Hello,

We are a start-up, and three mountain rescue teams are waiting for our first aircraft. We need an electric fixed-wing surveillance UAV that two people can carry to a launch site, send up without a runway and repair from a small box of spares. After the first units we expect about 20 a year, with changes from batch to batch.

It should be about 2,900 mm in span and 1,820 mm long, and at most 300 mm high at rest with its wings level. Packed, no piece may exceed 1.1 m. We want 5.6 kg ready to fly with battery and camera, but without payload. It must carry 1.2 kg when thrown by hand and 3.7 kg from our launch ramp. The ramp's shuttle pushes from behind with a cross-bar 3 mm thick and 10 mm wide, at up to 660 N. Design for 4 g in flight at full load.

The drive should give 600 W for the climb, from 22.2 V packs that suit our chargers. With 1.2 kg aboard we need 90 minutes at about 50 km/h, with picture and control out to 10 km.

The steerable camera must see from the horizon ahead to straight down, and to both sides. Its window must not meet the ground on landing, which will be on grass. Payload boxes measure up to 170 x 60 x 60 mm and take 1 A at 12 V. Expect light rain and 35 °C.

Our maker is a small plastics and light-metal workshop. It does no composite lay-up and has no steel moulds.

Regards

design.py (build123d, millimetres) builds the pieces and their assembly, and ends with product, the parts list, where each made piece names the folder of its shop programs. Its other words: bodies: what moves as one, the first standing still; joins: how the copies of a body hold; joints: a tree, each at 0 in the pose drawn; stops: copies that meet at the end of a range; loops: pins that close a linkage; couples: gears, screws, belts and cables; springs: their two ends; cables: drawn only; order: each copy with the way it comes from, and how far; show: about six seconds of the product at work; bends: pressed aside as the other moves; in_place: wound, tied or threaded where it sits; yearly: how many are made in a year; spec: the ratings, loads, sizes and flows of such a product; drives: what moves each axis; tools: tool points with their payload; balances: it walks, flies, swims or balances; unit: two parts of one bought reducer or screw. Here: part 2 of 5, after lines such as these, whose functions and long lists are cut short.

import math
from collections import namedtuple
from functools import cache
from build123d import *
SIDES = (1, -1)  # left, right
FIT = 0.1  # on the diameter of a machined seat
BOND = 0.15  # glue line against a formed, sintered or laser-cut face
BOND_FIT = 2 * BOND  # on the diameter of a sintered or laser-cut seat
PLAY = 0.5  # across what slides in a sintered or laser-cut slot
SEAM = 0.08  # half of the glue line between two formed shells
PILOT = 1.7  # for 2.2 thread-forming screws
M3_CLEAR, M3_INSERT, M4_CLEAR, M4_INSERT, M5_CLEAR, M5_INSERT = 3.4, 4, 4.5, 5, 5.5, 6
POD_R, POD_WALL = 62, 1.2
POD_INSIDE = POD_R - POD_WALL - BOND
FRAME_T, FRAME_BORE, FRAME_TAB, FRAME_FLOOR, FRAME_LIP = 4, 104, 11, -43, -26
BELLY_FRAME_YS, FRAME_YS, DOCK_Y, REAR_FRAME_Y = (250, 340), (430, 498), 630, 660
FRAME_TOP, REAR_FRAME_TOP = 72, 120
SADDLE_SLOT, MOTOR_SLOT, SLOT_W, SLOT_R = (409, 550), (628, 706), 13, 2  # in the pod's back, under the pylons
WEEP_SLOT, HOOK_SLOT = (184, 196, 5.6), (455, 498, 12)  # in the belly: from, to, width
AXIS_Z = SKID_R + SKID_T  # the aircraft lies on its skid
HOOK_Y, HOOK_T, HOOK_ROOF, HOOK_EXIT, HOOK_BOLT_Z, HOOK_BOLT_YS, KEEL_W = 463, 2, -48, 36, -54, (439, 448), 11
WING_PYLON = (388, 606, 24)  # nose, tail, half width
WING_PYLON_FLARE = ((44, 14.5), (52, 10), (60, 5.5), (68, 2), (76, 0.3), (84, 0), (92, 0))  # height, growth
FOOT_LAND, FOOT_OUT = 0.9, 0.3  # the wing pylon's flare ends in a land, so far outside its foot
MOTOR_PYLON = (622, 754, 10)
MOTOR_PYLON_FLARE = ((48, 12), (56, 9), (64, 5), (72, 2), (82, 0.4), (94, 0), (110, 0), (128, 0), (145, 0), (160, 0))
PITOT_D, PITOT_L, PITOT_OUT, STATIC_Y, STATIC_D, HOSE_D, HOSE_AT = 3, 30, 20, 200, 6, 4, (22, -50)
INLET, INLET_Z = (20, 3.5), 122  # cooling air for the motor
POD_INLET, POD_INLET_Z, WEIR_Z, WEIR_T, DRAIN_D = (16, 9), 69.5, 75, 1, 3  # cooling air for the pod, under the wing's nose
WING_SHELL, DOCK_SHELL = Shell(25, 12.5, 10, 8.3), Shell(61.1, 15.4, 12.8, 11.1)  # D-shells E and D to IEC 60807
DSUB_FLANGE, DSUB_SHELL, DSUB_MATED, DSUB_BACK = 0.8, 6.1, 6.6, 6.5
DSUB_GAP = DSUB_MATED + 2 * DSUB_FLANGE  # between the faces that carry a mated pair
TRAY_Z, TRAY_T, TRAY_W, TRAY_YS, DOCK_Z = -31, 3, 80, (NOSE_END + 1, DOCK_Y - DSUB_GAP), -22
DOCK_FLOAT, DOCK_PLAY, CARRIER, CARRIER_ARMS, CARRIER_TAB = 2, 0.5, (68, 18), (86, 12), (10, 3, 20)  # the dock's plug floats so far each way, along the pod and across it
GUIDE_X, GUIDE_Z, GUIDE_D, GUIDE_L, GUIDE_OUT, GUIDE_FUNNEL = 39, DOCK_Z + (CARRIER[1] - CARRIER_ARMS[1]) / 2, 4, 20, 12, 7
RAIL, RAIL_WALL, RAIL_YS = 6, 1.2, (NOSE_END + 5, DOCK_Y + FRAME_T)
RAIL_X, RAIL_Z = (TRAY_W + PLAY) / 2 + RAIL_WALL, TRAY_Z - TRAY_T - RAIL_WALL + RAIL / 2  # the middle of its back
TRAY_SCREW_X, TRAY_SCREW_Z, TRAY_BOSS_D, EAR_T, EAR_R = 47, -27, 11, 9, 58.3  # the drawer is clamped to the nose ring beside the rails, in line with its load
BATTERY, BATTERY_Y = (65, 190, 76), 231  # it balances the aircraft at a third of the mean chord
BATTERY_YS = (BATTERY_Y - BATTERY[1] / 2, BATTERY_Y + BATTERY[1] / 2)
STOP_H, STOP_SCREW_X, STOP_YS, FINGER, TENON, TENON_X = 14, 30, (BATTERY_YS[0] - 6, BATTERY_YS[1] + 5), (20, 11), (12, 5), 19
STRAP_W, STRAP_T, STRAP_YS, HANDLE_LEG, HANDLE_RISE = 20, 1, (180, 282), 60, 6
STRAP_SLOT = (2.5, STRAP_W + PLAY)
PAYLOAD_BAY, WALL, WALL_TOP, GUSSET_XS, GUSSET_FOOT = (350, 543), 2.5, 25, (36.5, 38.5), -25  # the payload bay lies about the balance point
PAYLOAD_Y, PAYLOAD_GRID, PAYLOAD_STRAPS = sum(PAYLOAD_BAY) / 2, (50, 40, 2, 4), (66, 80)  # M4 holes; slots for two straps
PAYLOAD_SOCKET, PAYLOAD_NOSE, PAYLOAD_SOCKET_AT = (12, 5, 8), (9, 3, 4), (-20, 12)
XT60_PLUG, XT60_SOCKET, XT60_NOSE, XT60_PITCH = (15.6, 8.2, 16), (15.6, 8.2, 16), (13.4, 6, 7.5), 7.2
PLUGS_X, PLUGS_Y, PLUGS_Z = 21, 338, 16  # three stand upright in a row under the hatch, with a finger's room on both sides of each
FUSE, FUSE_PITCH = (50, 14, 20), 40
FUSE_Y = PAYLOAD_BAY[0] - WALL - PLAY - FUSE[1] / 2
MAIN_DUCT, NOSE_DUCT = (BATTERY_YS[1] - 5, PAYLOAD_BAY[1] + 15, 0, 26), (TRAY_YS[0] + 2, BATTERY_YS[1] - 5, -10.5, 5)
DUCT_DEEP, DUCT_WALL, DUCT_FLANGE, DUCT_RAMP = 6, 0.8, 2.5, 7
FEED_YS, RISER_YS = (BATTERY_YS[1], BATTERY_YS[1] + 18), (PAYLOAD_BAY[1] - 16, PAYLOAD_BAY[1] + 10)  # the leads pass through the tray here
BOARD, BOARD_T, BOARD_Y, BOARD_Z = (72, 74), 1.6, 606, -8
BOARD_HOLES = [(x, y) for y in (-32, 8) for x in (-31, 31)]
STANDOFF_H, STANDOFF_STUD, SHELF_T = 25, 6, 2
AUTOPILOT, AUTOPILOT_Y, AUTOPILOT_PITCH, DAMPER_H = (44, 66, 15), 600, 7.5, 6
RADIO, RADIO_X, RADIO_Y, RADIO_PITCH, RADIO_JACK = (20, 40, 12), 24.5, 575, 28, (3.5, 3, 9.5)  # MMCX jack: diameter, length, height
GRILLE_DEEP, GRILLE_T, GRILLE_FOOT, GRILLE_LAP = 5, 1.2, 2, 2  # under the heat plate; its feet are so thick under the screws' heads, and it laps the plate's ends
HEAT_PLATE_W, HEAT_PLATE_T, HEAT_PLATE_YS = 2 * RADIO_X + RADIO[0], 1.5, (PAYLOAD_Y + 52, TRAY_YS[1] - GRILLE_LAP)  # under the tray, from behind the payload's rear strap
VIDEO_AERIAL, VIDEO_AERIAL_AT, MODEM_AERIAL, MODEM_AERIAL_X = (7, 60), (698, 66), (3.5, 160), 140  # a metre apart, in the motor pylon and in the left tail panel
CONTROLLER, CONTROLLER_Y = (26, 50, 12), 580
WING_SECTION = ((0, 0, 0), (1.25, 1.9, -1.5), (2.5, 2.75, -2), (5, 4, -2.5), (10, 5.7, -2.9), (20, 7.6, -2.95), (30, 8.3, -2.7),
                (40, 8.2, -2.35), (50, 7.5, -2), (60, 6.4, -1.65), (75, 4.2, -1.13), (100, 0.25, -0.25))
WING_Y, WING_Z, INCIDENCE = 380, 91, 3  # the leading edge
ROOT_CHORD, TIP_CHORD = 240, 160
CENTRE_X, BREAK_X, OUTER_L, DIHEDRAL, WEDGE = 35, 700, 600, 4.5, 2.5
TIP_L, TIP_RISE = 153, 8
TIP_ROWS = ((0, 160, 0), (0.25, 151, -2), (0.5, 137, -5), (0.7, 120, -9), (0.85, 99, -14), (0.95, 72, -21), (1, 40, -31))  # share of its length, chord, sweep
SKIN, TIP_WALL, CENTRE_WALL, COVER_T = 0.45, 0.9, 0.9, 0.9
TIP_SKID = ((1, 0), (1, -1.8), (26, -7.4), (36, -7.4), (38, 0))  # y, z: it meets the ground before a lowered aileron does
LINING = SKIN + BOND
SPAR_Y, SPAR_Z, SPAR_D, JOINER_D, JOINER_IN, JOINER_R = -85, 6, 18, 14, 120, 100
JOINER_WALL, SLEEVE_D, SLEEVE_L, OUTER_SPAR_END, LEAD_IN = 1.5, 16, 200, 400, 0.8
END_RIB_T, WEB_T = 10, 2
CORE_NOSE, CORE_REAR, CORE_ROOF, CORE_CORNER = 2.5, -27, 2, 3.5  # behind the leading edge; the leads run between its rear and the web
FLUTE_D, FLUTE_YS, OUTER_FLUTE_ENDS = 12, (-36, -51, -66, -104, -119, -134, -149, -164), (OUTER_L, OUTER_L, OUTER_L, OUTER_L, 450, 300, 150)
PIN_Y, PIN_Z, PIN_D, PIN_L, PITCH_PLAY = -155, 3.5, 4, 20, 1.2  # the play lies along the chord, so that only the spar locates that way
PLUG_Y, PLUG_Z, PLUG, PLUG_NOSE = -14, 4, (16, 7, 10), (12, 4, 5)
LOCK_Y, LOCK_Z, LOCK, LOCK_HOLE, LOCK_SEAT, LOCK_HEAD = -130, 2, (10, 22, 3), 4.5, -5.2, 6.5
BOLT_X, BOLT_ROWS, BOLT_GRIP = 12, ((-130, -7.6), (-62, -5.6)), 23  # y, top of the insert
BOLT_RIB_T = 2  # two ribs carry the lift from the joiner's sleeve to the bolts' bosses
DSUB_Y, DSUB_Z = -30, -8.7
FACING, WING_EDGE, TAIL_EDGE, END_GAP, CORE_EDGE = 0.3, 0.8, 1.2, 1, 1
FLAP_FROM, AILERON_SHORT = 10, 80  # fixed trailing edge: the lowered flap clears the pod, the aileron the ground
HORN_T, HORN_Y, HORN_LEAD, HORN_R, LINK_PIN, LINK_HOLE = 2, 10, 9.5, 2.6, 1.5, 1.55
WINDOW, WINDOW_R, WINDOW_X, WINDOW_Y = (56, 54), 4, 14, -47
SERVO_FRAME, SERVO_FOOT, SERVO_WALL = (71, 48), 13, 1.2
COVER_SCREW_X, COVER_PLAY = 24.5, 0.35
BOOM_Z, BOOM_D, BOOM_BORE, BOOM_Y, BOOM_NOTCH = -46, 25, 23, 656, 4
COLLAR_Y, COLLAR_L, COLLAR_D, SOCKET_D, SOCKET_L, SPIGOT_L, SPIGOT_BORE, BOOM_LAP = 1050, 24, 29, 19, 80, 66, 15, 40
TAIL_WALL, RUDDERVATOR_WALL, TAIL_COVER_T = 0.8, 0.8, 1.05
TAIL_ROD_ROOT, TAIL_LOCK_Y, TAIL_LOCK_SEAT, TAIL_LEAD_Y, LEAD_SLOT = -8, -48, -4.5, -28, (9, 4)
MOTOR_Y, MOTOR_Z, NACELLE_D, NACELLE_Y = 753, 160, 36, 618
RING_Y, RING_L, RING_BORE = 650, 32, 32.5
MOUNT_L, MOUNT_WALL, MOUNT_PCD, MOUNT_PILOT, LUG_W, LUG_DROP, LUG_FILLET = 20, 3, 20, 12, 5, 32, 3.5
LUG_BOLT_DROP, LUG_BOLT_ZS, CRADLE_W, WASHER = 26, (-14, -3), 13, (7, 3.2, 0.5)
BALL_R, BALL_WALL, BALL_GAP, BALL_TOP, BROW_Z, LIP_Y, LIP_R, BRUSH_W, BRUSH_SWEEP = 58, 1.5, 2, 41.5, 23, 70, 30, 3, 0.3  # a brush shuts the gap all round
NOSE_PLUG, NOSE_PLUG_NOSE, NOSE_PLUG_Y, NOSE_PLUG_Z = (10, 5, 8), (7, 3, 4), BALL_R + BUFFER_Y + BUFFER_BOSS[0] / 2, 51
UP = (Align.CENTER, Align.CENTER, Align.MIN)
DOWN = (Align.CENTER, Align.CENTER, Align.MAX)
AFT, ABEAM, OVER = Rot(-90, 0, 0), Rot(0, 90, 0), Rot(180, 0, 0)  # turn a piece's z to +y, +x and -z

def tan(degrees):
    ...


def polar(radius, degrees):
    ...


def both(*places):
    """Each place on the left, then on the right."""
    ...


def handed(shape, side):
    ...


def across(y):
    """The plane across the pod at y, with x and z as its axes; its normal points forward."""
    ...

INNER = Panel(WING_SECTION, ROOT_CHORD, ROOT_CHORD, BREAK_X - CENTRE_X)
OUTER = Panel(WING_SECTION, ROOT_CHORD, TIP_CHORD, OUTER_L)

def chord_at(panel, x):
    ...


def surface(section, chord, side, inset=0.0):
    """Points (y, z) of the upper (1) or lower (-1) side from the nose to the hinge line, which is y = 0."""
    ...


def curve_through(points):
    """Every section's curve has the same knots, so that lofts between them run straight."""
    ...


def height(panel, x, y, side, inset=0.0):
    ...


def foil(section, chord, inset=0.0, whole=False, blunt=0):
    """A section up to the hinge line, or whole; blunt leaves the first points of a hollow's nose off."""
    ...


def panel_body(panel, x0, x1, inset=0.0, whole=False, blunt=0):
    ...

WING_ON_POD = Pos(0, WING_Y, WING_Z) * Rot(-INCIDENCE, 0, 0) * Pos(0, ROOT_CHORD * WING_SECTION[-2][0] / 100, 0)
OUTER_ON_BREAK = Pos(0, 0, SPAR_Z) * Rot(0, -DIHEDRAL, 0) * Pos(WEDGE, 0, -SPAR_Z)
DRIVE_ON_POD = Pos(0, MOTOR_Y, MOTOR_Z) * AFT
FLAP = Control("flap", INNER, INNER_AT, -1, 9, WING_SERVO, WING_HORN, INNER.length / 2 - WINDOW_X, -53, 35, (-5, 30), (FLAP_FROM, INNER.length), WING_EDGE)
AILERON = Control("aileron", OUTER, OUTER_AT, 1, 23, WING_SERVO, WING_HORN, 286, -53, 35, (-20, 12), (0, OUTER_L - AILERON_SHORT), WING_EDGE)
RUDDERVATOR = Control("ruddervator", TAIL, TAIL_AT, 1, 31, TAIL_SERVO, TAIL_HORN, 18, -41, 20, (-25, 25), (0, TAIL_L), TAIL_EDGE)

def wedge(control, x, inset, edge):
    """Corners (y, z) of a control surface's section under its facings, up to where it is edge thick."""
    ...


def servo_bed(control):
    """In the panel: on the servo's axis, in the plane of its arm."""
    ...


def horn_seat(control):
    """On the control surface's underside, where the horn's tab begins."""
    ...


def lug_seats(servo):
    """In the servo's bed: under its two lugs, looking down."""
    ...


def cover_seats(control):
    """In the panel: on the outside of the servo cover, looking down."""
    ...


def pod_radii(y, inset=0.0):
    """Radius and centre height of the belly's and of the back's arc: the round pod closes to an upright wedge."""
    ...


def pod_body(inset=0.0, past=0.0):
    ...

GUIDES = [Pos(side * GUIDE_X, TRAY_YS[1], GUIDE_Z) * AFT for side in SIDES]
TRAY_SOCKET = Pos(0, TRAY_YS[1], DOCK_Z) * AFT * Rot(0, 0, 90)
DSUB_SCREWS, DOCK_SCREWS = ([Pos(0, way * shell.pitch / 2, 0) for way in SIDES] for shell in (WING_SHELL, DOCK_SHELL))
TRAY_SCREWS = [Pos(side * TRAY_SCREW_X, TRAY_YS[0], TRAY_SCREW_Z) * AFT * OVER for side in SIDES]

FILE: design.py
def make_hook_block():  # ties the two frames together and houses the hook, so that the belly stays smooth
    y0, y1, (front, rear, wide) = FRAME_YS[0] + FRAME_T / 2, FRAME_YS[1] - FRAME_T / 2, HOOK_SLOT
    with BuildPart() as tongue:  # carries the slope on through shells and skid, and ends flush with the skid
        with BuildSketch(Plane.XY.offset(-POD_R + 3)):
            with Locations((0, (front + rear) / 2)):
                RectangleRounded(wide - BOND_FIT, rear - front - BOND_FIT, SLOT_R)
        extrude(amount=-10)
        with Locations(Pos(0, y1, 0) * AFT):
            Cylinder(AXIS_Z, 2 * (y1 - HOOK_Y), mode=Mode.INTERSECT)
            Cylinder(POD_R - POD_WALL, FRAME_T, align=UP, mode=Mode.SUBTRACT)
    with BuildPart() as block:
        for start, across_flats in ((y0, KEEL_W), (front - 2, wide + 6)):
            with BuildSketch(across(y1)):
                with Locations((0, HOOK_ROOF + 2)):
                    Rectangle(across_flats, 20, align=(Align.CENTER, Align.MAX))
                Circle(POD_INSIDE, mode=Mode.INTERSECT)
            extrude(amount=y1 - start)
        add(tongue.part)
        with BuildSketch(Plane.YZ):  # the ramp's shuttle leaves along the slope
            Polygon((front, -AXIS_Z - 1), (HOOK_Y + 10 + (AXIS_Z + 1 + HOOK_ROOF) / tan(HOOK_EXIT), -AXIS_Z - 1), (HOOK_Y + 10, HOOK_ROOF), (front, HOOK_ROOF), align=None)
        extrude(amount=wide / 2, both=True, mode=Mode.SUBTRACT)
        with Locations((0, y0 + 1.5, HOOK_ROOF)):
            Box(HOOK_T + BOND_FIT, front - y0, 20, align=(Align.CENTER, Align.MIN, Align.MAX), mode=Mode.SUBTRACT)
        with Locations(*[Pos(0, y, HOOK_BOLT_Z) * ABEAM for y in HOOK_BOLT_YS]):
            Hole(M3_CLEAR / 2, KEEL_W)
    return block.part


def make_launch_hook():
    y0, y1, top, root, tip = HOOK_BOLT_YS[0] - 5, HOOK_Y + 7, HOOK_BOLT_Z + 5.5, HOOK_BOLT_Z - 5.5, -63
    with BuildPart() as hook:
        with BuildSketch(Plane.YZ) as outline:
            Polygon((y0, top), (y0, root), (HOOK_Y - 7, root), (HOOK_Y - 4, tip), (y1, tip), (y1, root), (HOOK_Y, root), (HOOK_Y, root + 4), (y1, root + 5), (y1, top), align=None)
            fillet(outline.vertices(), 1)
            with Locations(*[(y, HOOK_BOLT_Z) for y in HOOK_BOLT_YS]):
                Circle(M3_CLEAR / 2, mode=Mode.SUBTRACT)
        extrude(amount=HOOK_T / 2, both=True)
    return hook.part


def teardrop(plan, growths, wall=0.0):
    """A strut's section through 32 points from its tail round, each grown by its own amount."""
    nose, tail, half = plan
    points = []
    for k, growth in enumerate(growths):
        y0, y1, w, a = nose - growth * 0.9 + 1.6 * wall, tail + growth * 0.4 - 8 * wall, half + growth - wall, math.pi * (k / 16 + 1)
        points.append(Vector(w * math.sin(a) * (1 + 0.38 * math.cos(a)) / 1.065, y0 + (y1 - y0) * (1 - math.cos(a)) / 2))
    return points


def section_through(points):
    with BuildSketch() as section:
        with BuildLine():
            add(Edge.make_spline(points, periodic=True, parameters=list(range(len(points) + 1))))
        make_face()
    return section.sketch


def streamlined(plan, flare, wall=0.0):
    """An upright strut of teardrop section whose foot flares out onto the pod."""
    with BuildPart() as strut:
        for z, growth in flare:
            with BuildSketch(Plane.XY.offset(z)):
                add(section_through(teardrop(plan, 32 * [growth], wall)))
        loft()
    return strut.part


def footprint(plan, flare, growth):
    """Seen from above: where a strut's flare meets the pod's back, or that much more."""
    def growth_at(point):
        radius, centre = pod_radii(point.Y)[1]
        z = centre + math.sqrt(radius ** 2 - point.X ** 2)
        (z0, g0), (z1, g1) = next(rows for rows in zip(flare, flare[1:]) if rows[1][0] >= z)
        return g0 + (g1 - g0) * (z - z0) / (z1 - z0)

    growths = 32 * [0]
    for _ in range(8):
        growths = [growth_at(point) for point in teardrop(plan, growths)]
    return section_through(teardrop(plan, [foot + growth for foot in growths]))


WING_BOLTS = [Pos(side * BOLT_X, y, z) for y, z in BOLT_ROWS for side in SIDES]
DSUB = Pos(0, DSUB_Y, DSUB_Z)


def make_wing_pylon():
    with BuildPart() as room:
        add(streamlined(WING_PYLON, WING_PYLON_FLARE, 1.2))
        add(WING_ON_POD * Pos(0, 0, -1.5) * panel_body(INNER, -60, 60, whole=True), mode=Mode.SUBTRACT)
        with Locations(WING_ON_POD * Pos(0, 0, -1.5)):
            Box(200, 600, 50, align=UP, mode=Mode.SUBTRACT)
        with Locations((0, SADDLE_SLOT[0] - WEIR_T, WEIR_Z)):
            Box(SLOT_W + 2 * WEIR_T, FRAME_YS[0] - SADDLE_SLOT[0], 40, align=(Align.CENTER, Align.MIN, Align.MAX), mode=Mode.SUBTRACT)  # rain strikes this weir, and the air passes over it
        with Locations(*[(0, y, 0) for y in FRAME_YS]):
            Box(200, 13, 200, mode=Mode.SUBTRACT)  # cross walls under the wing bolts
        with Locations(WING_ON_POD * DSUB):
            Box(16, 35, 4, mode=Mode.SUBTRACT)
            Box(16, 35, 8, align=UP, mode=Mode.SUBTRACT)
        with Locations(*[WING_ON_POD * DSUB * screw for screw in DSUB_SCREWS]):
            Cylinder(3, 7, align=DOWN, mode=Mode.SUBTRACT)
    with BuildPart() as land:
        extrude(footprint(WING_PYLON, WING_PYLON_FLARE, FOOT_OUT), amount=WING_Z, dir=(0, 0, 1))
        add(pod_body(-0.05 - FOOT_LAND), mode=Mode.INTERSECT)
        split(bisect_by=Plane.XY.offset(WING_PYLON_FLARE[0][0] + 1))
    with BuildPart() as pylon:
        add([streamlined(WING_PYLON, WING_PYLON_FLARE), land.part])
        add(WING_ON_POD * panel_body(INNER, -60, 60, whole=True), mode=Mode.SUBTRACT)
        with Locations(WING_ON_POD):
            Box(200, 600, 50, align=UP, mode=Mode.SUBTRACT)
        add(room.part, mode=Mode.SUBTRACT)
        add(pod_body(-0.05), mode=Mode.SUBTRACT)
        with Locations(*[(0, y, FRAME_TOP + 0.3) for y in FRAME_YS]):
            Box(FRAME_TAB + BOND_FIT, FRAME_T + BOND_FIT, 30, align=DOWN, mode=Mode.SUBTRACT)
        with BuildSketch(across(WING_PYLON[0] - 10)):  # the pod's cooling air comes in here
            with Locations((0, POD_INLET_Z)):
                SlotOverall(*POD_INLET)
        extrude(amount=-22, mode=Mode.SUBTRACT)
        with Locations((0, SADDLE_SLOT[0], WEIR_Z + 1)):
            Box(SLOT_W, FRAME_YS[0] - SADDLE_SLOT[0] - 6.5, 40, align=(Align.CENTER, Align.MIN, Align.MAX), mode=Mode.SUBTRACT)
        with Locations(*both(Pos(0, FRAME_YS[0] - 10, 0) * Rot(0, 25, 0) * Pos(0, 0, POD_R + DRAIN_D / 4) * ABEAM)):
            Hole(DRAIN_D / 2, 10)  # the rain runs out here
        with Locations(*[WING_ON_POD * bolt for bolt in WING_BOLTS]):
            Hole(M5_INSERT / 2, 10)
        with Locations(WING_ON_POD * DSUB):
            Box(13, 31.5, 10, align=UP, mode=Mode.SUBTRACT)
            Box(10.4, 19.4, 20, mode=Mode.SUBTRACT)
            with Locations(*DSUB_SCREWS):
                Hole(PILOT / 2, 8)
    return pylon.part


def nacelle_nose(inset):
    radius, shoulder = NACELLE_D / 2 - inset, NACELLE_Y + 22
    with BuildPart() as nose:
        with BuildSketch(Plane.XY.offset(MOTOR_Z)):
            with Locations((0, shoulder)):
                Ellipse(radius, shoulder - NACELLE_Y - inset)
                Rectangle(100, 100, align=(Align.MIN, Align.MAX), mode=Mode.INTERSECT)
                Rectangle(radius, RING_Y - shoulder + 5 * inset, align=Align.MIN)
        revolve(axis=Axis((0, 0, MOTOR_Z), (0, 1, 0)))
    return nose.part


LUG_BOLTS = [Pos(0, LUG_BOLT_DROP, z) * ABEAM for z in LUG_BOLT_ZS]
PITOT = Pos(0, NACELLE_Y - PITOT_OUT, MOTOR_Z) * AFT  # clear of the wing; its hose is pushed on through the ring, before the motor goes in
VIDEO_AERIAL_ON_POD = Pos(0, *VIDEO_AERIAL_AT)


def make_motor_pylon():
    seat = MOTOR_Z - NACELLE_D / 2
    with BuildPart() as room:
        add(streamlined(MOTOR_PYLON, MOTOR_PYLON_FLARE, 1.3))
        with Locations((0, REAR_FRAME_Y, 0)):
            Box(100, FRAME_T + 3, 400, mode=Mode.SUBTRACT)
        with Locations((0, MOTOR_Y, seat - 3), (0, RING_Y, MOTOR_Z - 12)):
            Box(100, 2 * (MOTOR_Y - RING_Y + 3), 50, align=UP, mode=Mode.SUBTRACT)
        with Locations((0, MOTOR_Y, MOTOR_Z - LUG_DROP - 4)):
            Box(100, 70, 50, align=UP, mode=Mode.SUBTRACT)
        with Locations(VIDEO_AERIAL_ON_POD * Pos(0, 0, 4)):
            Box(100, VIDEO_AERIAL[0] + 3, 8, align=UP, mode=Mode.SUBTRACT)  # holds the aerial
    with BuildPart() as pylon:
        add(streamlined(MOTOR_PYLON, MOTOR_PYLON_FLARE))
        with BuildSketch(Plane.XY.offset(MOTOR_Z - LUG_DROP - 2)):  # cheeks for the motor mount's lug
            with Locations((0, MOTOR_Y + MOUNT_WALL)):
                RectangleRounded(CRADLE_W, 56, 2, align=(Align.CENTER, Align.MAX))
        extrude(amount=LUG_DROP)
        with Locations((0, RING_Y, seat + 2.5)):
            Box(100, 200, 50, align=(Align.CENTER, Align.MIN, Align.MIN), mode=Mode.SUBTRACT)
        with Locations(Pos(0, RING_Y, MOTOR_Z) * AFT):
            Cylinder((NACELLE_D + BOND_FIT) / 2, 200, align=UP, mode=Mode.SUBTRACT)
        add(nacelle_nose(0))
        with Locations(Pos(0, RING_Y, MOTOR_Z) * AFT):
            Cylinder((RING_BORE - BOND_FIT) / 2, 5, align=UP)  # spigot for the nacelle ring
        add(nacelle_nose(3), mode=Mode.SUBTRACT)
        add(room.part, mode=Mode.SUBTRACT)
        add(pod_body(-0.05), mode=Mode.SUBTRACT)
        with Locations((0, REAR_FRAME_Y, REAR_FRAME_TOP + 0.3)):
            Box(FRAME_TAB + BOND_FIT, FRAME_T + BOND_FIT, 100, align=DOWN, mode=Mode.SUBTRACT)
        with Locations((0, MOTOR_Y - MOUNT_L, MOTOR_Z - LUG_DROP - 0.2)):
            Box(LUG_W + BOND_FIT, 50, LUG_DROP, align=(Align.CENTER, Align.MIN, Align.MIN), mode=Mode.SUBTRACT)
        with Locations((0, MOTOR_Y - MOUNT_L, seat - LUG_FILLET)):
            Box(30, 50, LUG_DROP, align=(Align.CENTER, Align.MIN, Align.MIN), mode=Mode.SUBTRACT)
        with Locations(*[DRIVE_ON_POD * bolt for bolt in LUG_BOLTS]):
            Hole(M3_CLEAR / 2, CRADLE_W)
        with Locations(VIDEO_AERIAL_ON_POD):
            Cylinder((VIDEO_AERIAL[0] + BOND_FIT) / 2, VIDEO_AERIAL[1], align=UP, mode=Mode.SUBTRACT)
        with Locations(PITOT * Pos(0, 0, PITOT_OUT + 1)):
            Cylinder(3.5, 4, align=UP)  # sleeve of the pitot tube
            Hole((PITOT_D + BOND_FIT) / 2, 5)
        with BuildSketch(across(MOTOR_PYLON[0] - 1)):
            with Locations((0, INLET_Z)):
                SlotOverall(*INLET, rotation=90)  # the air rises into the nacelle and passes through the motor
        extrude(amount=-6, mode=Mode.SUBTRACT)
    return pylon.part


def make_pitot_tube():
    return tube(PITOT_D, PITOT_D - 1, PITOT_L)


MODEM_SCREWS, TRANSMITTER_SCREWS = ([(side * RADIO_X, RADIO_Y + way * RADIO_PITCH / 2) for way in SIDES] for side in SIDES)
POSTS = [(x, BOARD_Y + y) for x, y in BOARD_HOLES]
FUSE_SCREWS = [(side * FUSE_PITCH / 2, FUSE_Y) for side in SIDES]
STOP_SCREWS = [(side * STOP_SCREW_X, STOP_YS[0]) for side in SIDES]
TENONS = [(side * TENON_X, BATTERY_YS[0] - PLAY - TENON[1] / 2) for side in SIDES]
BULKHEAD_SCREWS = [(side * x, y) for x, y in ((STOP_SCREW_X, STOP_YS[1]), (24, PAYLOAD_BAY[0] + 3)) for side in SIDES]
RACK_SCREWS = [(side * x, y) for x, y in ((25, PAYLOAD_BAY[1] + 5), (30, TRAY_YS[1] - 12)) for side in SIDES]
FITTING_SCREWS = STOP_SCREWS + BULKHEAD_SCREWS + RACK_SCREWS
NOSE_RISER = (NOSE_DUCT[2], NOSE_DUCT[0] + 6)  # the gimbal's lead comes up here
# Where plug and socket meet, with z toward the socket
BATTERY_JOINT, GPS_JOINT, LINK_JOINT = (Pos(k * PLUGS_X, PLUGS_Y, PLUGS_Z) * OVER for k in (-1, 0, 1))
PAYLOAD_JOINT = Pos(PAYLOAD_SOCKET_AT[0], PAYLOAD_BAY[1], PAYLOAD_SOCKET_AT[1]) * AFT * Rot(0, 0, 90)
FOOT_W = 2 * (RAIL_X - RAIL - 1)  # of what stands on the tray between the rails
PAYLOAD_STRAP_YS = [PAYLOAD_Y + way * PAYLOAD_STRAPS[1] / 2 for way in SIDES]


def make_tray():  # a drawer: with the nose off, the arming link and the GPS unplugged and two screws out, it slides right out
    with BuildPart() as tray:
        with BuildSketch():
            with Locations((0, sum(TRAY_YS) / 2)):
                RectangleRounded(TRAY_W, TRAY_YS[1] - TRAY_YS[0], 2)
            with Locations(*MODEM_SCREWS, *FUSE_SCREWS, *FITTING_SCREWS):
                Circle(M3_CLEAR / 2, mode=Mode.SUBTRACT)
            with Locations((-RADIO_X, RADIO_Y)):  # the video transmitter stands through this window, on the heat plate
                Rectangle(RADIO[0] + PLAY, RADIO[1] + PLAY, mode=Mode.SUBTRACT)
            with Locations(*TENONS):
                Rectangle(TENON[0] + BOND_FIT, TENON[1] + BOND_FIT, mode=Mode.SUBTRACT)
            with Locations((0, PAYLOAD_Y)):
                with GridLocations(*PAYLOAD_GRID):
                    Circle(M4_CLEAR / 2, mode=Mode.SUBTRACT)
                with GridLocations(*PAYLOAD_STRAPS, 2, 2):
                    Rectangle(*STRAP_SLOT, mode=Mode.SUBTRACT)
            for across_flats, ys in ((BATTERY[0], STRAP_YS), (CONTROLLER[0], (CONTROLLER_Y,))):
                with Locations(*[(side * (across_flats + STRAP_SLOT[0]) / 2, y) for y in ys for side in SIDES]):
                    Rectangle(*STRAP_SLOT, mode=Mode.SUBTRACT)
            for y0, y1 in (FEED_YS, RISER_YS):
                with Locations((0, (y0 + y1) / 2)):
                    RectangleRounded(MAIN_DUCT[3], y1 - y0, 2, mode=Mode.SUBTRACT)
            with Locations(NOSE_RISER):
                SlotOverall(*LEAD_SLOT, rotation=90, mode=Mode.SUBTRACT)
            with Locations((10, BATTERY_Y)):
                RectangleRounded(26, 76, 10, mode=Mode.SUBTRACT)
        extrude(amount=-TRAY_T)
    return tray.part


def make_heat_plate():  # the video transmitter is bedded on it in heat paste; the screws of rack and modem hold it under the tray, whose face is z = 0
    (front, rear), (_, duct_end, _, duct_wide) = HEAT_PLATE_YS, MAIN_DUCT
    with BuildPart() as plate:
        with BuildSketch() as outline:
            with Locations((0, front)):
                Rectangle(HEAT_PLATE_W, rear - front, align=(Align.CENTER, Align.MIN))
                Rectangle(duct_wide + 2 * (DUCT_WALL + DUCT_FLANGE + PLAY), duct_end + 2 * PLAY - front, align=(Align.CENTER, Align.MIN), mode=Mode.SUBTRACT)
            with Locations((0, CONTROLLER_Y)):  # the controller's strap lies in this opening
                Rectangle(CONTROLLER[0] + 2 * (STRAP_T + PLAY), STRAP_W + 4 * PLAY, mode=Mode.SUBTRACT)
            fillet(outline.vertices(), HEAT_PLATE_T)
            with Locations(*MODEM_SCREWS, *TRANSMITTER_SCREWS, *RACK_SCREWS):
                Circle(M3_CLEAR / 2, mode=Mode.SUBTRACT)
            with Locations((0, PAYLOAD_Y)):
                with GridLocations(*PAYLOAD_GRID):
                    Circle(M4_CLEAR / 2, mode=Mode.SUBTRACT)
        extrude(amount=-HEAT_PLATE_T)
    return plate.part


def make_heat_grille():  # keeps a hand off the heat plate, and the air passes between them; the rack's screws clamp its feet. The tray's face is z = 0
    (front, rear), (_, duct_end, _, duct_wide) = HEAT_PLATE_YS, MAIN_DUCT
    middle, long = (front + rear) / 2, rear - front + 2 * GRILLE_LAP
    with BuildPart() as grille:
        with Locations((0, middle, -HEAT_PLATE_T)):
            Box(HEAT_PLATE_W, long, GRILLE_DEEP, align=DOWN)
            chamfer(grille.edges().filter_by(Axis.Y).group_by(Axis.Z)[0], 0.8)  # clears the corners of the frames
            Box(HEAT_PLATE_W - 2 * GRILLE_T, 2 * long, 2 * (GRILLE_DEEP - GRILLE_T), mode=Mode.SUBTRACT)
        with BuildSketch():
            with Locations((0, middle)):
                with GridLocations(7, 31, 9, 4):
                    Rectangle(5, 26)  # too narrow for a finger
            with Locations(*RACK_SCREWS):
                Rectangle(24, 18, mode=Mode.SUBTRACT)
            with Locations((0, PAYLOAD_Y)):
                with GridLocations(*PAYLOAD_GRID):
                    Rectangle(24, 18, mode=Mode.SUBTRACT)
                    Circle(4.5)  # the payload's rear bolts pass
            with Locations((0, duct_end + 2 * PLAY)):
                Rectangle(duct_wide + 2 * (DUCT_WALL + DUCT_FLANGE + PLAY), 100, align=(Align.CENTER, Align.MAX))
        extrude(amount=-20, mode=Mode.SUBTRACT)
        with Locations(*[(x, y, -HEAT_PLATE_T) for x, y in RACK_SCREWS]):
            Cylinder(4.4, GRILLE_DEEP - GRILLE_T, align=DOWN)
            Hole(M3_CLEAR / 2)
        with Locations(*[(x, y, -HEAT_PLATE_T - GRILLE_FOOT) for x, y in RACK_SCREWS]):
            Cylinder(3.1, GRILLE_DEEP, align=DOWN, mode=Mode.SUBTRACT)  # the hot heads lie sunk in here
    return grille.part


def make_duct(duct):  # bonded under the tray, whose face is z = 0; its ends are ramps, and the straps pass through its notches
    y0, y1, x, wide = duct
    closed = duct is MAIN_DUCT  # the nose duct opens into the main one

    def trough(inset):
        with BuildPart() as body:
            with BuildSketch(Plane.YZ.offset(x)):
                floor, shift = inset - DUCT_DEEP - DUCT_WALL, 1.6 * inset
                rear = [(y1 - DUCT_RAMP - shift + inset, floor), (y1 - shift, 0)] if closed else [(y1 + inset, floor), (y1 + inset, 0)]
                Polygon((y0 + shift, 0), (y0 + DUCT_RAMP + shift - inset, floor), *rear, align=None)
            extrude(amount=wide / 2 + DUCT_WALL - inset, both=True)
        return body.part

    with BuildPart() as channel:
        add(trough(0))
        with Locations((x, y0, 0)):
            Box(wide + 2 * (DUCT_WALL + DUCT_FLANGE), y1 - y0, DUCT_WALL, align=(Align.CENTER, Align.MIN, Align.MAX))
        if closed:
            with Locations((NOSE_DUCT[2], y0, 0)):
                Box(NOSE_DUCT[3] + 2 * DUCT_WALL, DUCT_RAMP + 1, DUCT_DEEP + DUCT_WALL, align=(Align.CENTER, Align.MIN, Align.MAX))
                Box(NOSE_DUCT[3], 2 * (DUCT_RAMP + 1), DUCT_DEEP, align=DOWN, mode=Mode.SUBTRACT)
        add(trough(DUCT_WALL), mode=Mode.SUBTRACT)
        with Locations(*[(x, y, 0) for y in (PAYLOAD_STRAP_YS if closed else STRAP_YS)]):
            Box(TRAY_W, STRAP_SLOT[1] + 1, STRAP_T + PLAY, align=DOWN, mode=Mode.SUBTRACT)
    return channel.part


def make_battery_stop():  # a beam across the drawer's front: the tray butts on it and hangs on its tenons, and two screws clamp its ears
    front, rear, top = TRAY_YS[0], BATTERY_YS[0] - PLAY, TRAY_Z + STOP_H
    with BuildPart() as stop:
        with BuildSketch(across(front)):
            with Locations((0, top)):
                Rectangle(2 * EAR_R, STOP_H + TRAY_T, align=(Align.CENTER, Align.MAX))
            Circle(EAR_R, mode=Mode.INTERSECT)
        extrude(amount=EAR_T)
        with Locations((0, BALL_R, 0)):
            Sphere(BALL_R + BALL_GAP + PLAY, mode=Mode.SUBTRACT)
        with Locations((0, front, TRAY_Z)):
            Box(FOOT_W, rear - front, STOP_H, align=(Align.CENTER, Align.MIN, Align.MIN))
        chamfer(stop.edges().group_by(Axis.Y)[-1].sort_by(Axis.Z)[-1], 1.5)  # leads the battery in
        with Locations(*[(x, y, TRAY_Z) for x, y in TENONS]):
            Box(*TENON, TRAY_T - 0.2, align=DOWN)
        with BuildSketch(Plane.XY.offset(top)):  # two fingers draw the drawer by these holes
            with Locations(*[(side * (FINGER[0] / 2 + 2), NOSE_RISER[1]) for side in SIDES]):
                RectangleRounded(*FINGER, 4)
        extrude(amount=-STOP_H, mode=Mode.SUBTRACT)
        with Locations(*TRAY_SCREWS):
            Hole(M4_CLEAR / 2, EAR_T)
        with Locations(*[(x, y, TRAY_Z) for x, y in STOP_SCREWS]):
            Hole(M3_INSERT / 2, 6.5)
    return stop.part


def bay_wall(y):
    """An end of the payload bay, from y aft; the cooling air passes over it."""
    with BuildPart() as wall:
        with BuildSketch(across(y)):
            for wide, foot in ((FOOT_W, TRAY_Z), (2 * GUSSET_XS[1], GUSSET_FOOT)):
                with Locations((0, foot)):
                    Rectangle(wide, WALL_TOP - foot, align=(Align.CENTER, Align.MIN))
        extrude(amount=-WALL)
    return wall.part


def gussets(outline, window=None):
    with BuildPart() as pair:
        with BuildSketch(*[Plane.YZ.offset(side * sum(GUSSET_XS) / 2) for side in SIDES]):
            Polygon(*outline, align=None)
            if window:
                with Locations(window[:2]):
                    RectangleRounded(*window[2:], 4, mode=Mode.SUBTRACT)
        extrude(amount=(GUSSET_XS[1] - GUSSET_XS[0]) / 2, both=True)
    return pair.part


def make_bay_bulkhead():  # stops the battery and the payload, and carries the plugs that a hand reaches through the hatch
    front, rear, top = BATTERY_YS[1] + PLAY, PAYLOAD_BAY[0], TRAY_Z + STOP_H
    sockets = ((BATTERY_JOINT, XT60_SOCKET), (LINK_JOINT, XT60_SOCKET), (GPS_JOINT, NOSE_PLUG))
    with BuildPart() as bulkhead:
        for side in SIDES:  # the leads go down between these two stops
            with Locations((side * FOOT_W / 4 + side * (MAIN_DUCT[3] / 4 + 1), front, TRAY_Z)):
                Box((FOOT_W - MAIN_DUCT[3]) / 2 - 2, FUSE_Y - FUSE[1] / 2 - PLAY - front, STOP_H, align=(Align.CENTER, Align.MIN, Align.MIN))
        chamfer(bulkhead.edges().group_by(Axis.Y)[0].group_by(Axis.Z)[-1], 1.5)
        for outside, foot, end in ((FOOT_W / 2, TRAY_Z, STOP_YS[1] + 4.5), (GUSSET_XS[1], GUSSET_FOOT, STOP_YS[1] + 4.5)):
            with Locations(*[(side * (outside + FUSE[0] / 2 + PLAY) / 2, front + 1.5, foot) for side in SIDES]):
                Box(outside - FUSE[0] / 2 - PLAY, end - front - 1.5, top - foot, align=(Align.CENTER, Align.MIN, Align.MIN))
        add([bay_wall(rear - WALL), gussets(((front + 1.5, GUSSET_FOOT), (rear, GUSSET_FOOT), (rear, PLUGS_Z), (front + 1.5, top)))])
        with Locations(*[(x, y, TRAY_Z) for x, y in BULKHEAD_SCREWS[2:]]):
            Cylinder(4.4, 8, align=UP)
        for joint, size in sockets:
            with Locations(joint):
                with Locations((0, PLUGS_Y - rear, 0)):
                    Box(size[1] + 2.7, rear - PLUGS_Y + size[0] / 2 + 1.35, 7, align=(Align.CENTER, Align.MIN, Align.MIN))
                Box(size[1] + BOND_FIT, size[0] + BOND_FIT, size[2], align=UP, mode=Mode.SUBTRACT)
        with Locations(*[(x, y, TRAY_Z) for x, y in BULKHEAD_SCREWS]):
            Hole(M3_INSERT / 2, 6.5)
    return bulkhead.part


def make_avionics_rack():  # the bay's rear wall; it carries the boards and the tray's socket
    front, rear, floor = PAYLOAD_BAY[1], TRAY_YS[1], BOARD_Z - 8
    with BuildPart() as rack:
        add(bay_wall(front))
        add(gussets(((front, GUSSET_FOOT), (rear, GUSSET_FOOT), (rear, BOARD_Z), (RADIO_Y + 10, BOARD_Z), (front + WALL, WALL_TOP), (front, WALL_TOP)), (front + 15, -8, 16, 22)))
        with Locations((0, rear, TRAY_Z)):
            Box(FOOT_W, 3, 2 * (DOCK_Z - TRAY_Z), align=(Align.CENTER, Align.MAX, Align.MIN))
        for side in SIDES:
            for outside, foot in ((FOOT_W / 2, TRAY_Z), (GUSSET_XS[1], GUSSET_FOOT)):
                with Locations((side * (outside + DOCK_SHELL.pitch / 2 - 2.75) / 2, rear, foot)):
                    Box(outside - DOCK_SHELL.pitch / 2 + 2.75, 15, BOARD_Z - foot, align=(Align.CENTER, Align.MAX, Align.MIN))
        with Locations(*[(x + math.copysign(1.5, x), y, floor) for x, y in POSTS]):
            Box(12, 8, BOARD_Z - floor, align=UP)
        with Locations(*[(x, y, TRAY_Z) for x, y in RACK_SCREWS]):
            Cylinder(4.4, 8, align=UP)
            Hole(M3_INSERT / 2, 6.5)
        with Locations(*[(x, y, BOARD_Z) for x, y in POSTS]):
            Hole(M3_INSERT / 2, 6.5)
        with Locations(*GUIDES):  # funnels for the dock's pins
            Cylinder(GUIDE_FUNNEL / 2 + 0.9, 8, align=DOWN)
            CounterSinkHole((GUIDE_D + BOND_FIT) / 2, GUIDE_FUNNEL / 2, GUIDE_OUT + 2 * DOCK_FLOAT, counter_sink_angle=60)
        with Locations(TRAY_SOCKET):
            Box(DOCK_SHELL.body + PLAY, DOCK_SHELL.pitch - 5.5, 2 * DSUB_BACK + 1, mode=Mode.SUBTRACT)
            with Locations(*DOCK_SCREWS):
                Hole(PILOT / 2, 8)
        with Locations(PAYLOAD_JOINT):
            Box(PAYLOAD_SOCKET[1] + 2.7, PAYLOAD_SOCKET[0] + 2.7, 6, align=UP)
            Box(PAYLOAD_SOCKET[1] + BOND_FIT, PAYLOAD_SOCKET[0] + BOND_FIT, 6, align=UP, mode=Mode.SUBTRACT)
        with BuildSketch(across(front)):  # the leads come up here
            with Locations((0, TRAY_Z)):
                RectangleRounded(MAIN_DUCT[3], 36, 4)
        extrude(amount=-WALL, mode=Mode.SUBTRACT)
    return rack.part

def make_shelf():
    with BuildPart() as shelf:
        with BuildSketch():
            with Locations((0, AUTOPILOT_Y - BOARD_Y)):
                RectangleRounded(BOARD[0], 2 * (AUTOPILOT_Y - BOARD_Y) + BOARD[1], 4)
                RectangleRounded(18, 46, 6, mode=Mode.SUBTRACT)
            with Locations(*BOARD_HOLES):
                Circle(M3_CLEAR / 2, mode=Mode.SUBTRACT)
        extrude(amount=-SHELF_T)
    return shelf.part


def bare_board(size, holes, hole):
    with BuildPart() as board:
        with BuildSketch():
            RectangleRounded(*size, 2)
            with Locations(*holes):
                Circle(hole / 2, mode=Mode.SUBTRACT)
        extrude(amount=BOARD_T)
    return board.part


def make_power_board():
    return bare_board(BOARD, BOARD_HOLES, 3.2)


# ---------------------------------------------------------------- wing

@cache
def wing_skin(panel, side):
    """The upper (1) or lower (-1) skin of a left panel, from the nose to the hinge line."""
    with BuildPart() as skin:
        for x in (0, panel.length):
            outside, inside = ([(points[0][0], side * SEAM), *points[1:]] for points in (surface(panel.section, chord_at(panel, x), side, inset) for inset in (0.0, SKIN)))
            with BuildSketch(Plane.YZ.offset(x)):
                with BuildLine():
                    add(curve_through(outside))
                    Line(outside[-1], inside[-1])
                    add(curve_through(inside))
                    Line(inside[0], outside[0])
                make_face()
        loft(ruled=True)
    return skin.part


def servo_window(control, play=0.0):
    with BuildSketch() as window:
        with Locations((control.x + WINDOW_X, WINDOW_Y)):
            RectangleRounded(WINDOW[0] - 2 * play, WINDOW[1] - 2 * play, WINDOW_R - play)
    return window.sketch


END_RIB_XS = (END_RIB_T / 2, INNER.length - END_RIB_T / 2)


def make_inner_upper_skin():
    return wing_skin(INNER, 1)


def make_inner_lower_skin():
    with BuildPart() as skin:
        add(wing_skin(INNER, -1))
        extrude(servo_window(FLAP), amount=-20, mode=Mode.SUBTRACT)
        with Locations(*[(x, LOCK_Y, 0) for x in END_RIB_XS]):
            Hole(LOCK_HEAD / 2, 20)
    return skin.part


def make_outer_upper_skin(side):
    return handed(wing_skin(OUTER, 1), side)


def make_outer_lower_skin(side):
    with BuildPart() as skin:
        add(wing_skin(OUTER, -1))
        extrude(servo_window(AILERON), amount=-20, mode=Mode.SUBTRACT)
    return handed(skin.part, side)


def core_bed(panel):
    """In the panel: the flat rear of its underside, on which the foam core lies."""
    root, tip, ahead = (Vector(x, y, height(panel, x, y, -1, LINING)) for x, y in ((0, 0), (panel.length, 0), (0, SPAR_Y)))
    return Location(Plane(root, x_dir=tip - root, z_dir=(tip - root).cross(root - ahead)))


def core_grooves(panel):
    """On the core's bed: both ends of each groove's axis, and its diameter. The first hold the spar, the flutes save weight."""
    def axis(end, y, z):
        return [(core_bed(panel).inverse() * Pos(x, y, z(x))).position for x in (-FLUTE_D, end)]

    def under_roof(y):
        return lambda x: height(panel, x, y, 1, LINING) - CORE_ROOF - FLUTE_D / 2

    spars = ((panel.length, SPAR_D),) if panel is INNER else ((OUTER_SPAR_END, JOINER_D), (SLEEVE_L, SLEEVE_D))
    ends = [panel.length] * len(FLUTE_YS) if panel is INNER else OUTER_FLUTE_ENDS
    return [*[(*axis(end, SPAR_Y, lambda x: SPAR_Z), d + BOND_FIT) for end, d in spars], *[(*axis(end, y, under_roof(y)), FLUTE_D) for y, end in zip(FLUTE_YS, ends)]]


def groove(start, end, diameter):
    """Round at its top and at its outer end, and open below."""
    plane = Plane(end, x_dir=(0, 1, 0), z_dir=(1, 0, 0))
    with BuildPart() as cut:
        with BuildSketch(plane) as section:
            with Locations((0, -15)):
                SlotCenterToCenter(30, diameter, rotation=90)
        extrude(amount=(start - end).length, dir=(start - end).normalized())
        with BuildSketch(plane):
            add(section.sketch_local)
            split(bisect_by=Plane.YZ)
        revolve(axis=Axis(end, (0, 0, -1)), revolution_arc=180)
    return cut.part


def core_plan(control):
    """On the core's bed, with a notch for the servo frame."""
    panel, ends = control.panel, (END_RIB_T + BOND, control.panel.length - END_RIB_T - BOND)
    with BuildSketch() as plan:
        Polygon(*[(x, surface(panel.section, chord_at(panel, x), 1)[0][0] + CORE_NOSE) for x in ends], *[(x, CORE_REAR) for x in ends[::-1]], align=None)
        with Locations((control.x + WINDOW_X, WINDOW_Y)):
            RectangleRounded(SERVO_FRAME[0] + 3, WINDOW[1], CORE_CORNER, mode=Mode.SUBTRACT)
            Rectangle(SERVO_FRAME[0] + 3, SERVO_FRAME[1], align=(Align.CENTER, Align.MIN), mode=Mode.SUBTRACT)
    return plan.sketch


@cache
def wing_core(control):
    """Both skins and the spar are bonded to it all along, and its nose backs the skins' seam."""
    panel = control.panel
    with BuildPart() as core:
        add(core_bed(panel).inverse() * panel_body(panel, 0, panel.length, LINING, blunt=2))
        extrude(core_plan(control), amount=40, both=True, mode=Mode.INTERSECT)
        for start, end, diameter in core_grooves(panel):
            add(groove(start, end, diameter), mode=Mode.SUBTRACT)
    return core.part


def make_inner_core():
    return wing_core(FLAP)


def make_outer_core(side):
    return handed(wing_core(AILERON), side)


def make_rear_web(panel):  # closes the panel along the hinge
    ends = (END_RIB_T, panel.length - END_RIB_T)
    with BuildPart() as web:
        with BuildSketch(Plane.YZ):
            Polygon(*[(x, height(panel, x, 0, -1, LINING)) for x in ends], *[(x, height(panel, x, 0, 1, LINING)) for x in ends[::-1]], align=None)
        extrude(amount=WEB_T / 2, both=True)
    return web.part


def lock_slot():
    """For the free end of a lock, whose screw draws it onto the floor."""
    with BuildSketch() as slot:
        with Locations((0, -LOCK[2] / 2)):
            Rectangle(LOCK[0] + PITCH_PLAY, LOCK[2] + PLAY, align=(Align.CENTER, Align.MIN))
    return slot.sketch


def joint_holes(spar):
    """What passes through a panel joint: spar, locating pin, plug and lock. The inner panels hold the spars and the locks' screws; pins and locks slide into their slots."""
    with BuildSketch() as holes:
        with Locations((PIN_Y, PIN_Z)):
            if spar:
                SlotCenterToCenter(PITCH_PLAY, PIN_D + BOND_FIT)
            else:
                Circle((PIN_D + BOND_FIT) / 2)
        with Locations((PLUG_Y, PLUG_Z)):
            Rectangle(PLUG[0] + BOND_FIT, PLUG[1] + BOND_FIT)
        with Locations((LOCK_Y, LOCK_Z)):
            if spar:
                add(lock_slot())
            else:
                Rectangle(LOCK[0] + BOND_FIT, LOCK[2] + BOND_FIT)
        if spar:
            with Locations((SPAR_Y, SPAR_Z)):
                Circle((spar + BOND_FIT) / 2)
    return holes.sketch


def rib_pockets():
    with BuildSketch() as pockets:
        add(foil(WING_SECTION, ROOT_CHORD, LINING + 1.5, blunt=4))
        for y, wide in ((SPAR_Y, SPAR_D + 4), (PIN_Y, PIN_D + 5), (LOCK_Y, LOCK[0] + 5), (0, -2 * PLUG_Y + PLUG[0] + 4)):
            with Locations((y, 0)):
                Rectangle(wide, 60, mode=Mode.SUBTRACT)
    return pockets.sketch


def make_end_rib():
    with BuildPart() as end:
        with BuildSketch(Plane.YZ):
            add(foil(WING_SECTION, ROOT_CHORD, LINING))
            add(joint_holes(SPAR_D), mode=Mode.SUBTRACT)
        extrude(amount=END_RIB_T / 2, both=True)
        for way in SIDES:
            with BuildSketch(Plane.YZ.offset(way * END_RIB_T / 2)):
                add(rib_pockets())
            extrude(amount=-way * (END_RIB_T / 2 - 0.6), mode=Mode.SUBTRACT)
        with Locations((0, LOCK_Y, LOCK_SEAT)):
            Cylinder(LOCK_HEAD / 2, 5, align=DOWN, mode=Mode.SUBTRACT)
        with BuildSketch(Pos(0, LOCK_Y, LOCK_SEAT)):
            SlotCenterToCenter(PLAY, M3_CLEAR, rotation=90)
        extrude(amount=13, mode=Mode.SUBTRACT)
    return end.part


@cache
def root_rib():
    joint = Plane(OUTER_ON_BREAK.inverse() * Location(Plane.YZ))
    with BuildPart() as end:
        add(panel_body(OUTER, -2 * WEDGE, -BOND))
        split(bisect_by=joint.offset(BOND))  # the wedge that sets the dihedral
        add(panel_body(OUTER, -1, END_RIB_T, LINING))
        with BuildSketch(Plane.YZ.offset(END_RIB_T)):
            add(rib_pockets())
        extrude(amount=-END_RIB_T, mode=Mode.SUBTRACT)
        with BuildSketch(joint):
            add(joint_holes(0))
        extrude(amount=20, mode=Mode.SUBTRACT)
        with Locations(Pos(0, SPAR_Y, SPAR_Z) * ABEAM):
            Hole((SLEEVE_D + BOND_FIT) / 2, 20)
    return end.part


def make_outer_root_rib(side):
    return handed(root_rib(), side)


def trailing_edge(sections, wall=0.0):
    """A fixed length of what lies behind the hinge line, through sections (x, chord), or its hollow."""
    with BuildPart() as edge:
        for x, chord in sections:
            with BuildSketch(Plane.YZ.offset(x)):
                add(foil(WING_SECTION, chord, wall, True))
                with Locations((BOND + wall, 0)):
                    Rectangle(chord, chord, align=(Align.MIN, Align.CENTER), mode=Mode.INTERSECT)
        loft(ruled=True)
    return edge.part


@cache
def wing_tip():
    def body(rows, inset, blunt):
        with BuildPart() as tip:
            for share, chord, sweep in rows:
                x, z = polar(TIP_L * share, TIP_RISE)
                with BuildSketch(Plane.YZ.offset(BOND + x + 1.2 * bool(inset) * (share == 0))):
                    with Locations((sweep, z)):
                        add(foil(WING_SECTION, chord, inset, True, blunt))
            loft()
        return tip.part

    inner_end = chord_at(OUTER, OUTER_L - AILERON_SHORT)
    with BuildPart() as tip:
        add(body(TIP_ROWS, 0.0, 0))
        add(Pos(-OUTER_L, 0, 0) * panel_body(OUTER, OUTER_L - END_RIB_T, OUTER_L + 0.8, LINING))  # bonded between the skins
        add(trailing_edge(((-AILERON_SHORT, inner_end), (BOND, TIP_CHORD))))
        with BuildSketch(Plane.YZ):
            Polygon(*TIP_SKID, align=None)
        extrude(amount=1, both=True)
        add(body(TIP_ROWS[:-1], TIP_WALL, 4), mode=Mode.SUBTRACT)
        add(trailing_edge(((-AILERON_SHORT - 1, inner_end), (-2, TIP_CHORD)), TIP_WALL), mode=Mode.SUBTRACT)
        with BuildSketch(Plane.YZ.offset(2)):
            add(foil(WING_SECTION, TIP_CHORD, LINING + 1.2, blunt=5))
            Rectangle(4, 50, mode=Mode.SUBTRACT)
        extrude(amount=-20, mode=Mode.SUBTRACT)
    return tip.part


def make_wing_tip(side):
    return handed(wing_tip(), side)


def make_wing_centre():
    half = CENTRE_X - BOND
    with BuildPart() as room:
        add(panel_body(INNER, 1.2 - half, half - 1.2, CENTRE_WALL, True, 3))
        with Locations(Pos(0, SPAR_Y, SPAR_Z) * ABEAM):
            Cylinder(JOINER_D / 2 + 1.6, 2 * half, mode=Mode.SUBTRACT)
        with Locations(*WING_BOLTS):
            Cylinder(6.5, 80, mode=Mode.SUBTRACT)
        (front, _), (rear, _) = BOLT_ROWS
        with Locations(*[(side * BOLT_X, (front + rear) / 2, 0) for side in SIDES]):
            Box(BOLT_RIB_T, rear - front, 80, mode=Mode.SUBTRACT)
        for y, wide, deep in ((LOCK_Y, LOCK[0] + 3, 14), (PLUG_Y, PLUG[0] + 3, 9), (PIN_Y, PIN_D + 3, 12)):
            with Locations(*[(side * half, y, 0) for side in SIDES]):
                Box(2 * deep, wide, 80, mode=Mode.SUBTRACT)
        with Locations(DSUB * Pos(0, 0, DSUB_GAP + 6)):
            Box(16, 35, 20, align=DOWN, mode=Mode.SUBTRACT)
    with BuildPart() as centre:
        add(panel_body(INNER, -half, half, whole=True))
        add(trailing_edge([(side * (CENTRE_X + FLAP_FROM), ROOT_CHORD) for side in SIDES]))
        add(room.part, mode=Mode.SUBTRACT)
        with Locations(Pos(0, SPAR_Y, SPAR_Z) * ABEAM):
            Hole((JOINER_D + BOND_FIT) / 2, CENTRE_X)
        for side in SIDES:
            with BuildSketch(Plane.YZ.offset(side * CENTRE_X)):
                add(joint_holes(0))
            extrude(amount=-side * 13, mode=Mode.SUBTRACT)
        with Locations(*[bolt * Pos(0, 0, BOLT_GRIP) for bolt in WING_BOLTS]):
            CounterSinkHole(M5_CLEAR / 2, 5.6, 40, counter_sink_angle=90)
        with Locations(DSUB * Pos(0, 0, DSUB_GAP)):
            Box(13, 31.5, 10, align=DOWN, mode=Mode.SUBTRACT)
            Box(10.4, 19.4, 14, mode=Mode.SUBTRACT)
            with Locations(*DSUB_SCREWS):
                Hole(PILOT / 2, 7)
    return centre.part


JOINER_LEG = JOINER_IN - JOINER_R * tan(DIHEDRAL / 2)


def make_dihedral_joiner():
    with BuildPart() as joiner:
        with BuildLine(Plane.YZ) as path:
            FilletPolyline((-JOINER_IN, 0), (0, 0), polar(JOINER_IN, DIHEDRAL), radius=JOINER_R)
        with BuildSketch(across(-JOINER_IN)):
            Circle(JOINER_D / 2)
            Circle(JOINER_D / 2 - JOINER_WALL, mode=Mode.SUBTRACT)
        sweep(path=path.line)
        chamfer([face.outer_wire().edge() for face in joiner.faces().filter_by(GeomType.PLANE)], LEAD_IN)
    return joiner.part


def make_panel_lock():  # a tongue that one screw holds in the next panel
    with BuildPart() as lock:
        with BuildSketch():
            with Locations((0, LOCK[1] / 2 - LOCK_HOLE)):
                RectangleRounded(LOCK[0], LOCK[1], 2)
            Circle(1.5, mode=Mode.SUBTRACT)
        extrude(amount=LOCK[2] / 2, both=True)
    return lock.part


def cover_plate(control, play):
    """The lower side of the wing, as thick as a servo cover, within the window."""
    with BuildPart() as plate:
        add(panel_body(control.panel, control.x - 60, control.x + 60))
        add(panel_body(control.panel, control.x - 61, control.x + 61, COVER_T), mode=Mode.SUBTRACT)
        extrude(servo_window(control, play), amount=-30, mode=Mode.INTERSECT)
    return plate.part


@cache
def servo_frame(control):
    servo, middle = control.servo, control.x + WINDOW_X
    bed, floor = servo_bed(control), height(control.panel, control.x, WINDOW_Y, -1)
    deck = bed.position.Z + servo.thick / 2 + 0.6
    with BuildPart() as frame:
        with Locations((middle, WINDOW_Y, deck)):
            Box(WINDOW[0], SERVO_FRAME[1], SERVO_WALL, align=UP)
            with GridLocations(0, (SERVO_FRAME[1] - SERVO_WALL) / 3, 1, 4):
                Box(SERVO_FRAME[0], SERVO_WALL, 20, align=UP)  # ribs that carry the upper skin across the core's notch
        for way in SIDES:
            with Locations((middle + way * (WINDOW[0] - SERVO_WALL) / 2, WINDOW_Y, deck)):
                Box(SERVO_WALL, SERVO_FRAME[1], 20, align=DOWN)
            with Locations((middle + way * (SERVO_FRAME[0] - SERVO_FOOT) / 2, WINDOW_Y, floor + 3.2)):
                Box(SERVO_FOOT, SERVO_FRAME[1], 6, align=DOWN)  # foot on the skin, and ledge for the cover
            with Locations((middle + way * (COVER_SCREW_X + 0.3), WINDOW_Y, deck)):
                Box(6, 6, 20, align=DOWN)
        with Locations(*[bed * seat * Pos(0, 0, -1.5) for seat in lug_seats(servo)]):
            Cylinder(3, servo.thick / 2 + 0.5, align=DOWN)
            Hole(PILOT / 2, 8)
        add(panel_body(control.panel, middle - 60, middle + 60, LINING), mode=Mode.INTERSECT)
        add(cover_plate(control, 0), mode=Mode.SUBTRACT)
        with Locations(*cover_seats(control)):
            Hole(PILOT / 2, 9)
    return frame.part


def make_servo_frame(control, side):
    return handed(servo_frame(control), side)


BLISTER_ROWS = ((-73, 1.5, 1.5), (-70, 4.5, 7), (-64, 6.2, 11), (-54, 7, 13), (-42, 6.8, 13), (-30, 6, 12.8), (-20, 5.2, 12.5))  # y, half width, depth


@cache
def servo_cover(control):
    def blister(rows, wall):
        with BuildPart() as bulge:
            for y, half, depth in rows:
                with BuildSketch(across(y + wall)):
                    with Locations((control.x, height(control.panel, control.x, WINDOW_Y, -1) + 1.5)):
                        Ellipse(depth + 1.5 - wall, half - wall, rotation=90)
            loft()
        return bulge.part

    x0, x1 = control.x - 60, control.x + 60
    with BuildPart() as cover:
        add(panel_body(control.panel, x0, x1))
        add(blister(BLISTER_ROWS, 0))
        add(panel_body(control.panel, x0 - 1, x1 + 1, COVER_T), mode=Mode.SUBTRACT)
        extrude(servo_window(control, COVER_PLAY), amount=-30, mode=Mode.INTERSECT)
        add(blister(BLISTER_ROWS[1:], 1), mode=Mode.SUBTRACT)
        with Locations(*cover_seats(control)):
            Hole(1.2, 3)
            Cylinder(2.3, 2, align=UP, mode=Mode.SUBTRACT)
    return cover.part


def make_servo_cover(control, side):
    return handed(servo_cover(control), side)


# ---------------------------------------------------------------- control surfaces

def surface_ends(control):
    return control.span[0] + END_GAP, control.span[1] - END_GAP


def horn_slot(control):
    """Through the core, square to the hinged face."""
    with BuildSketch() as slot:
        with Locations((control.x, HORN_Y + control.horn.tab / 2)):
            SlotOverall(control.horn.tab + 4, HORN_T + FIT, rotation=90)
    return slot.sketch


def wedge_body(control, x0, x1, inset, edge, nose=0.0):
    """The slab on the hinged face, with its far face and its bevelled nose cut off."""
    near, far = ([Vector(x, *corner) for corner in wedge(control, x, inset, edge)] for x in (x0, x1))
    with BuildPart() as body:
        with BuildSketch(Plane.XY.offset(near[0].Z)):
            Polygon((x0, 0), (x1, 0), (x1, far[1].Y), (x0, near[1].Y), align=None)
        extrude(amount=-20 * control.face)
        for k, shift in ((2, 0), (0, nose)):
            normal = (far[k] - near[k]).cross(near[3] - near[k])
            split(bisect_by=Plane(near[k], z_dir=normal * math.copysign(1, normal.dot(near[1] - near[k]))).offset(shift))
    return body.part


def make_core(control, side):
    with BuildPart() as core:
        add(wedge_body(control, *surface_ends(control), FACING, CORE_EDGE))
        extrude(horn_slot(control), amount=20, both=True, mode=Mode.SUBTRACT)
    return handed(core.part, side)


def facing_corners(control, face):
    """Of the flat facing on the upper (1) or lower (-1) side of the core: nose at both ends, then trailing edge."""
    front, rear = (0, 1) if face == control.face else (3, 2)
    ends = [(x, wedge(control, x, FACING, control.edge - 2 * FACING - 0.01)) for x in surface_ends(control)]
    return [Vector(x, *corners[front]) for x, corners in ends] + [Vector(x, *corners[rear]) for x, corners in ends[::-1]]


def facing_place(control, face):
    """In the hinged face: y along the span, z aft, x through the facing."""
    nose, far, _, edge = facing_corners(control, face)
    span = (far - nose).normalized()
    normal = span.cross(edge - nose).normalized()
    return Location(Plane(nose + normal * face * FACING / 2, x_dir=normal, z_dir=normal.cross(span)))


def make_facing(control, face):
    into = facing_place(control, face).inverse()
    with BuildPart() as facing:
        with BuildSketch(Plane.YZ):
            Polygon(*[tuple((into * Pos(corner)).position)[1:] for corner in facing_corners(control, face)], align=None)
            if face < 0:
                with Locations(tuple((into * horn_seat(control) * Pos(0, control.horn.tab / 2, 0)).position)[1:]):
                    Rectangle(HORN_T + BOND_FIT, control.horn.tab + PLAY, mode=Mode.SUBTRACT)
        extrude(amount=FACING / 2, both=True)
    return facing.part


@cache
def ruddervator():
    control, (x0, x1) = RUDDERVATOR, surface_ends(RUDDERVATOR)
    with BuildPart() as room:  # open at both ends
        add(wedge_body(control, x0 - 1, x1 + 1, RUDDERVATOR_WALL, 0.8, RUDDERVATOR_WALL))
        with Locations((control.x, 0, 0)):
            Box(HORN_T + 4, 100, 50, mode=Mode.SUBTRACT)
    with BuildPart() as flap:
        add(wedge_body(control, x0, x1, 0, control.edge))
        add(room.part, mode=Mode.SUBTRACT)
        with Locations(horn_seat(control) * Pos(0, control.horn.tab / 2, 0)):
            Box(HORN_T + BOND_FIT, control.horn.tab + BOND_FIT, 2 * control.horn.deep + BOND_FIT, mode=Mode.SUBTRACT)
    return flap.part


def make_ruddervator(side):
    return handed(ruddervator(), side)


def horn_outline(horn):
    eye = Vector(-HORN_LEAD, -horn.drop)
    with BuildSketch() as outline:
        with BuildLine():
            top, bottom = eye + Vector(polar(HORN_R, 130)), eye + Vector(polar(HORN_R, 285))
            Polyline(top, (-2, 0), (0, 0), (0, horn.deep), (horn.tab, horn.deep), (horn.tab, 0), (horn.tab + 3, 0), (horn.tab + 3, -1.5), bottom)
            ThreePointArc(bottom, eye - Vector(HORN_R, 0), top)
        make_face()
    return outline.sketch


def make_horn(horn):
    with BuildPart() as plate:
        with BuildSketch(Plane.YZ):
            add(horn_outline(horn))
            with Locations((-HORN_LEAD, -horn.drop)):
                Circle(LINK_HOLE / 2, mode=Mode.SUBTRACT)
        extrude(amount=HORN_T / 2, both=True)
    return plate.part


# ---------------------------------------------------------------- boom and tail

def turned(profile):
    """A body of revolution about z from its (radius, z) corners."""
    with BuildPart() as body:
        with BuildSketch(Plane.XZ):
            Polygon(*profile, align=None)
        revolve(axis=Axis.Z)
    return body.part


LAP_R = (BOOM_BORE - FIT) / 2
# Both measured aft from the joint's face
SOCKET_OUTSIDE = [(LAP_R - 0.5, -SOCKET_L), (LAP_R, 0.5 - SOCKET_L), (LAP_R, -COLLAR_L), (COLLAR_D / 2 - 1, -COLLAR_L), (COLLAR_D / 2, 1 - COLLAR_L), (COLLAR_D / 2, -1), (COLLAR_D / 2 - 1, 0)]
SPIGOT_R = SOCKET_D / 2 - 0.03
SPIGOT_OUTSIDE = [(SPIGOT_R - 0.8, -SPIGOT_L), (SPIGOT_R, 0.8 - SPIGOT_L), (SPIGOT_R, 0), (LAP_R, 0), (LAP_R, BOOM_LAP - 0.5), (LAP_R - 0.5, BOOM_LAP)]
LAP_INSIDE = [(LAP_R - 1.5, BOOM_LAP), (LAP_R - 1.5, 12), (SPIGOT_BORE / 2, 6)]
JOINT_Y = COLLAR_Y + COLLAR_L / 2
BOOM_SCREW = Pos(0, -COLLAR_D / 2, -COLLAR_L / 2) * Rot(90, 0, 0)
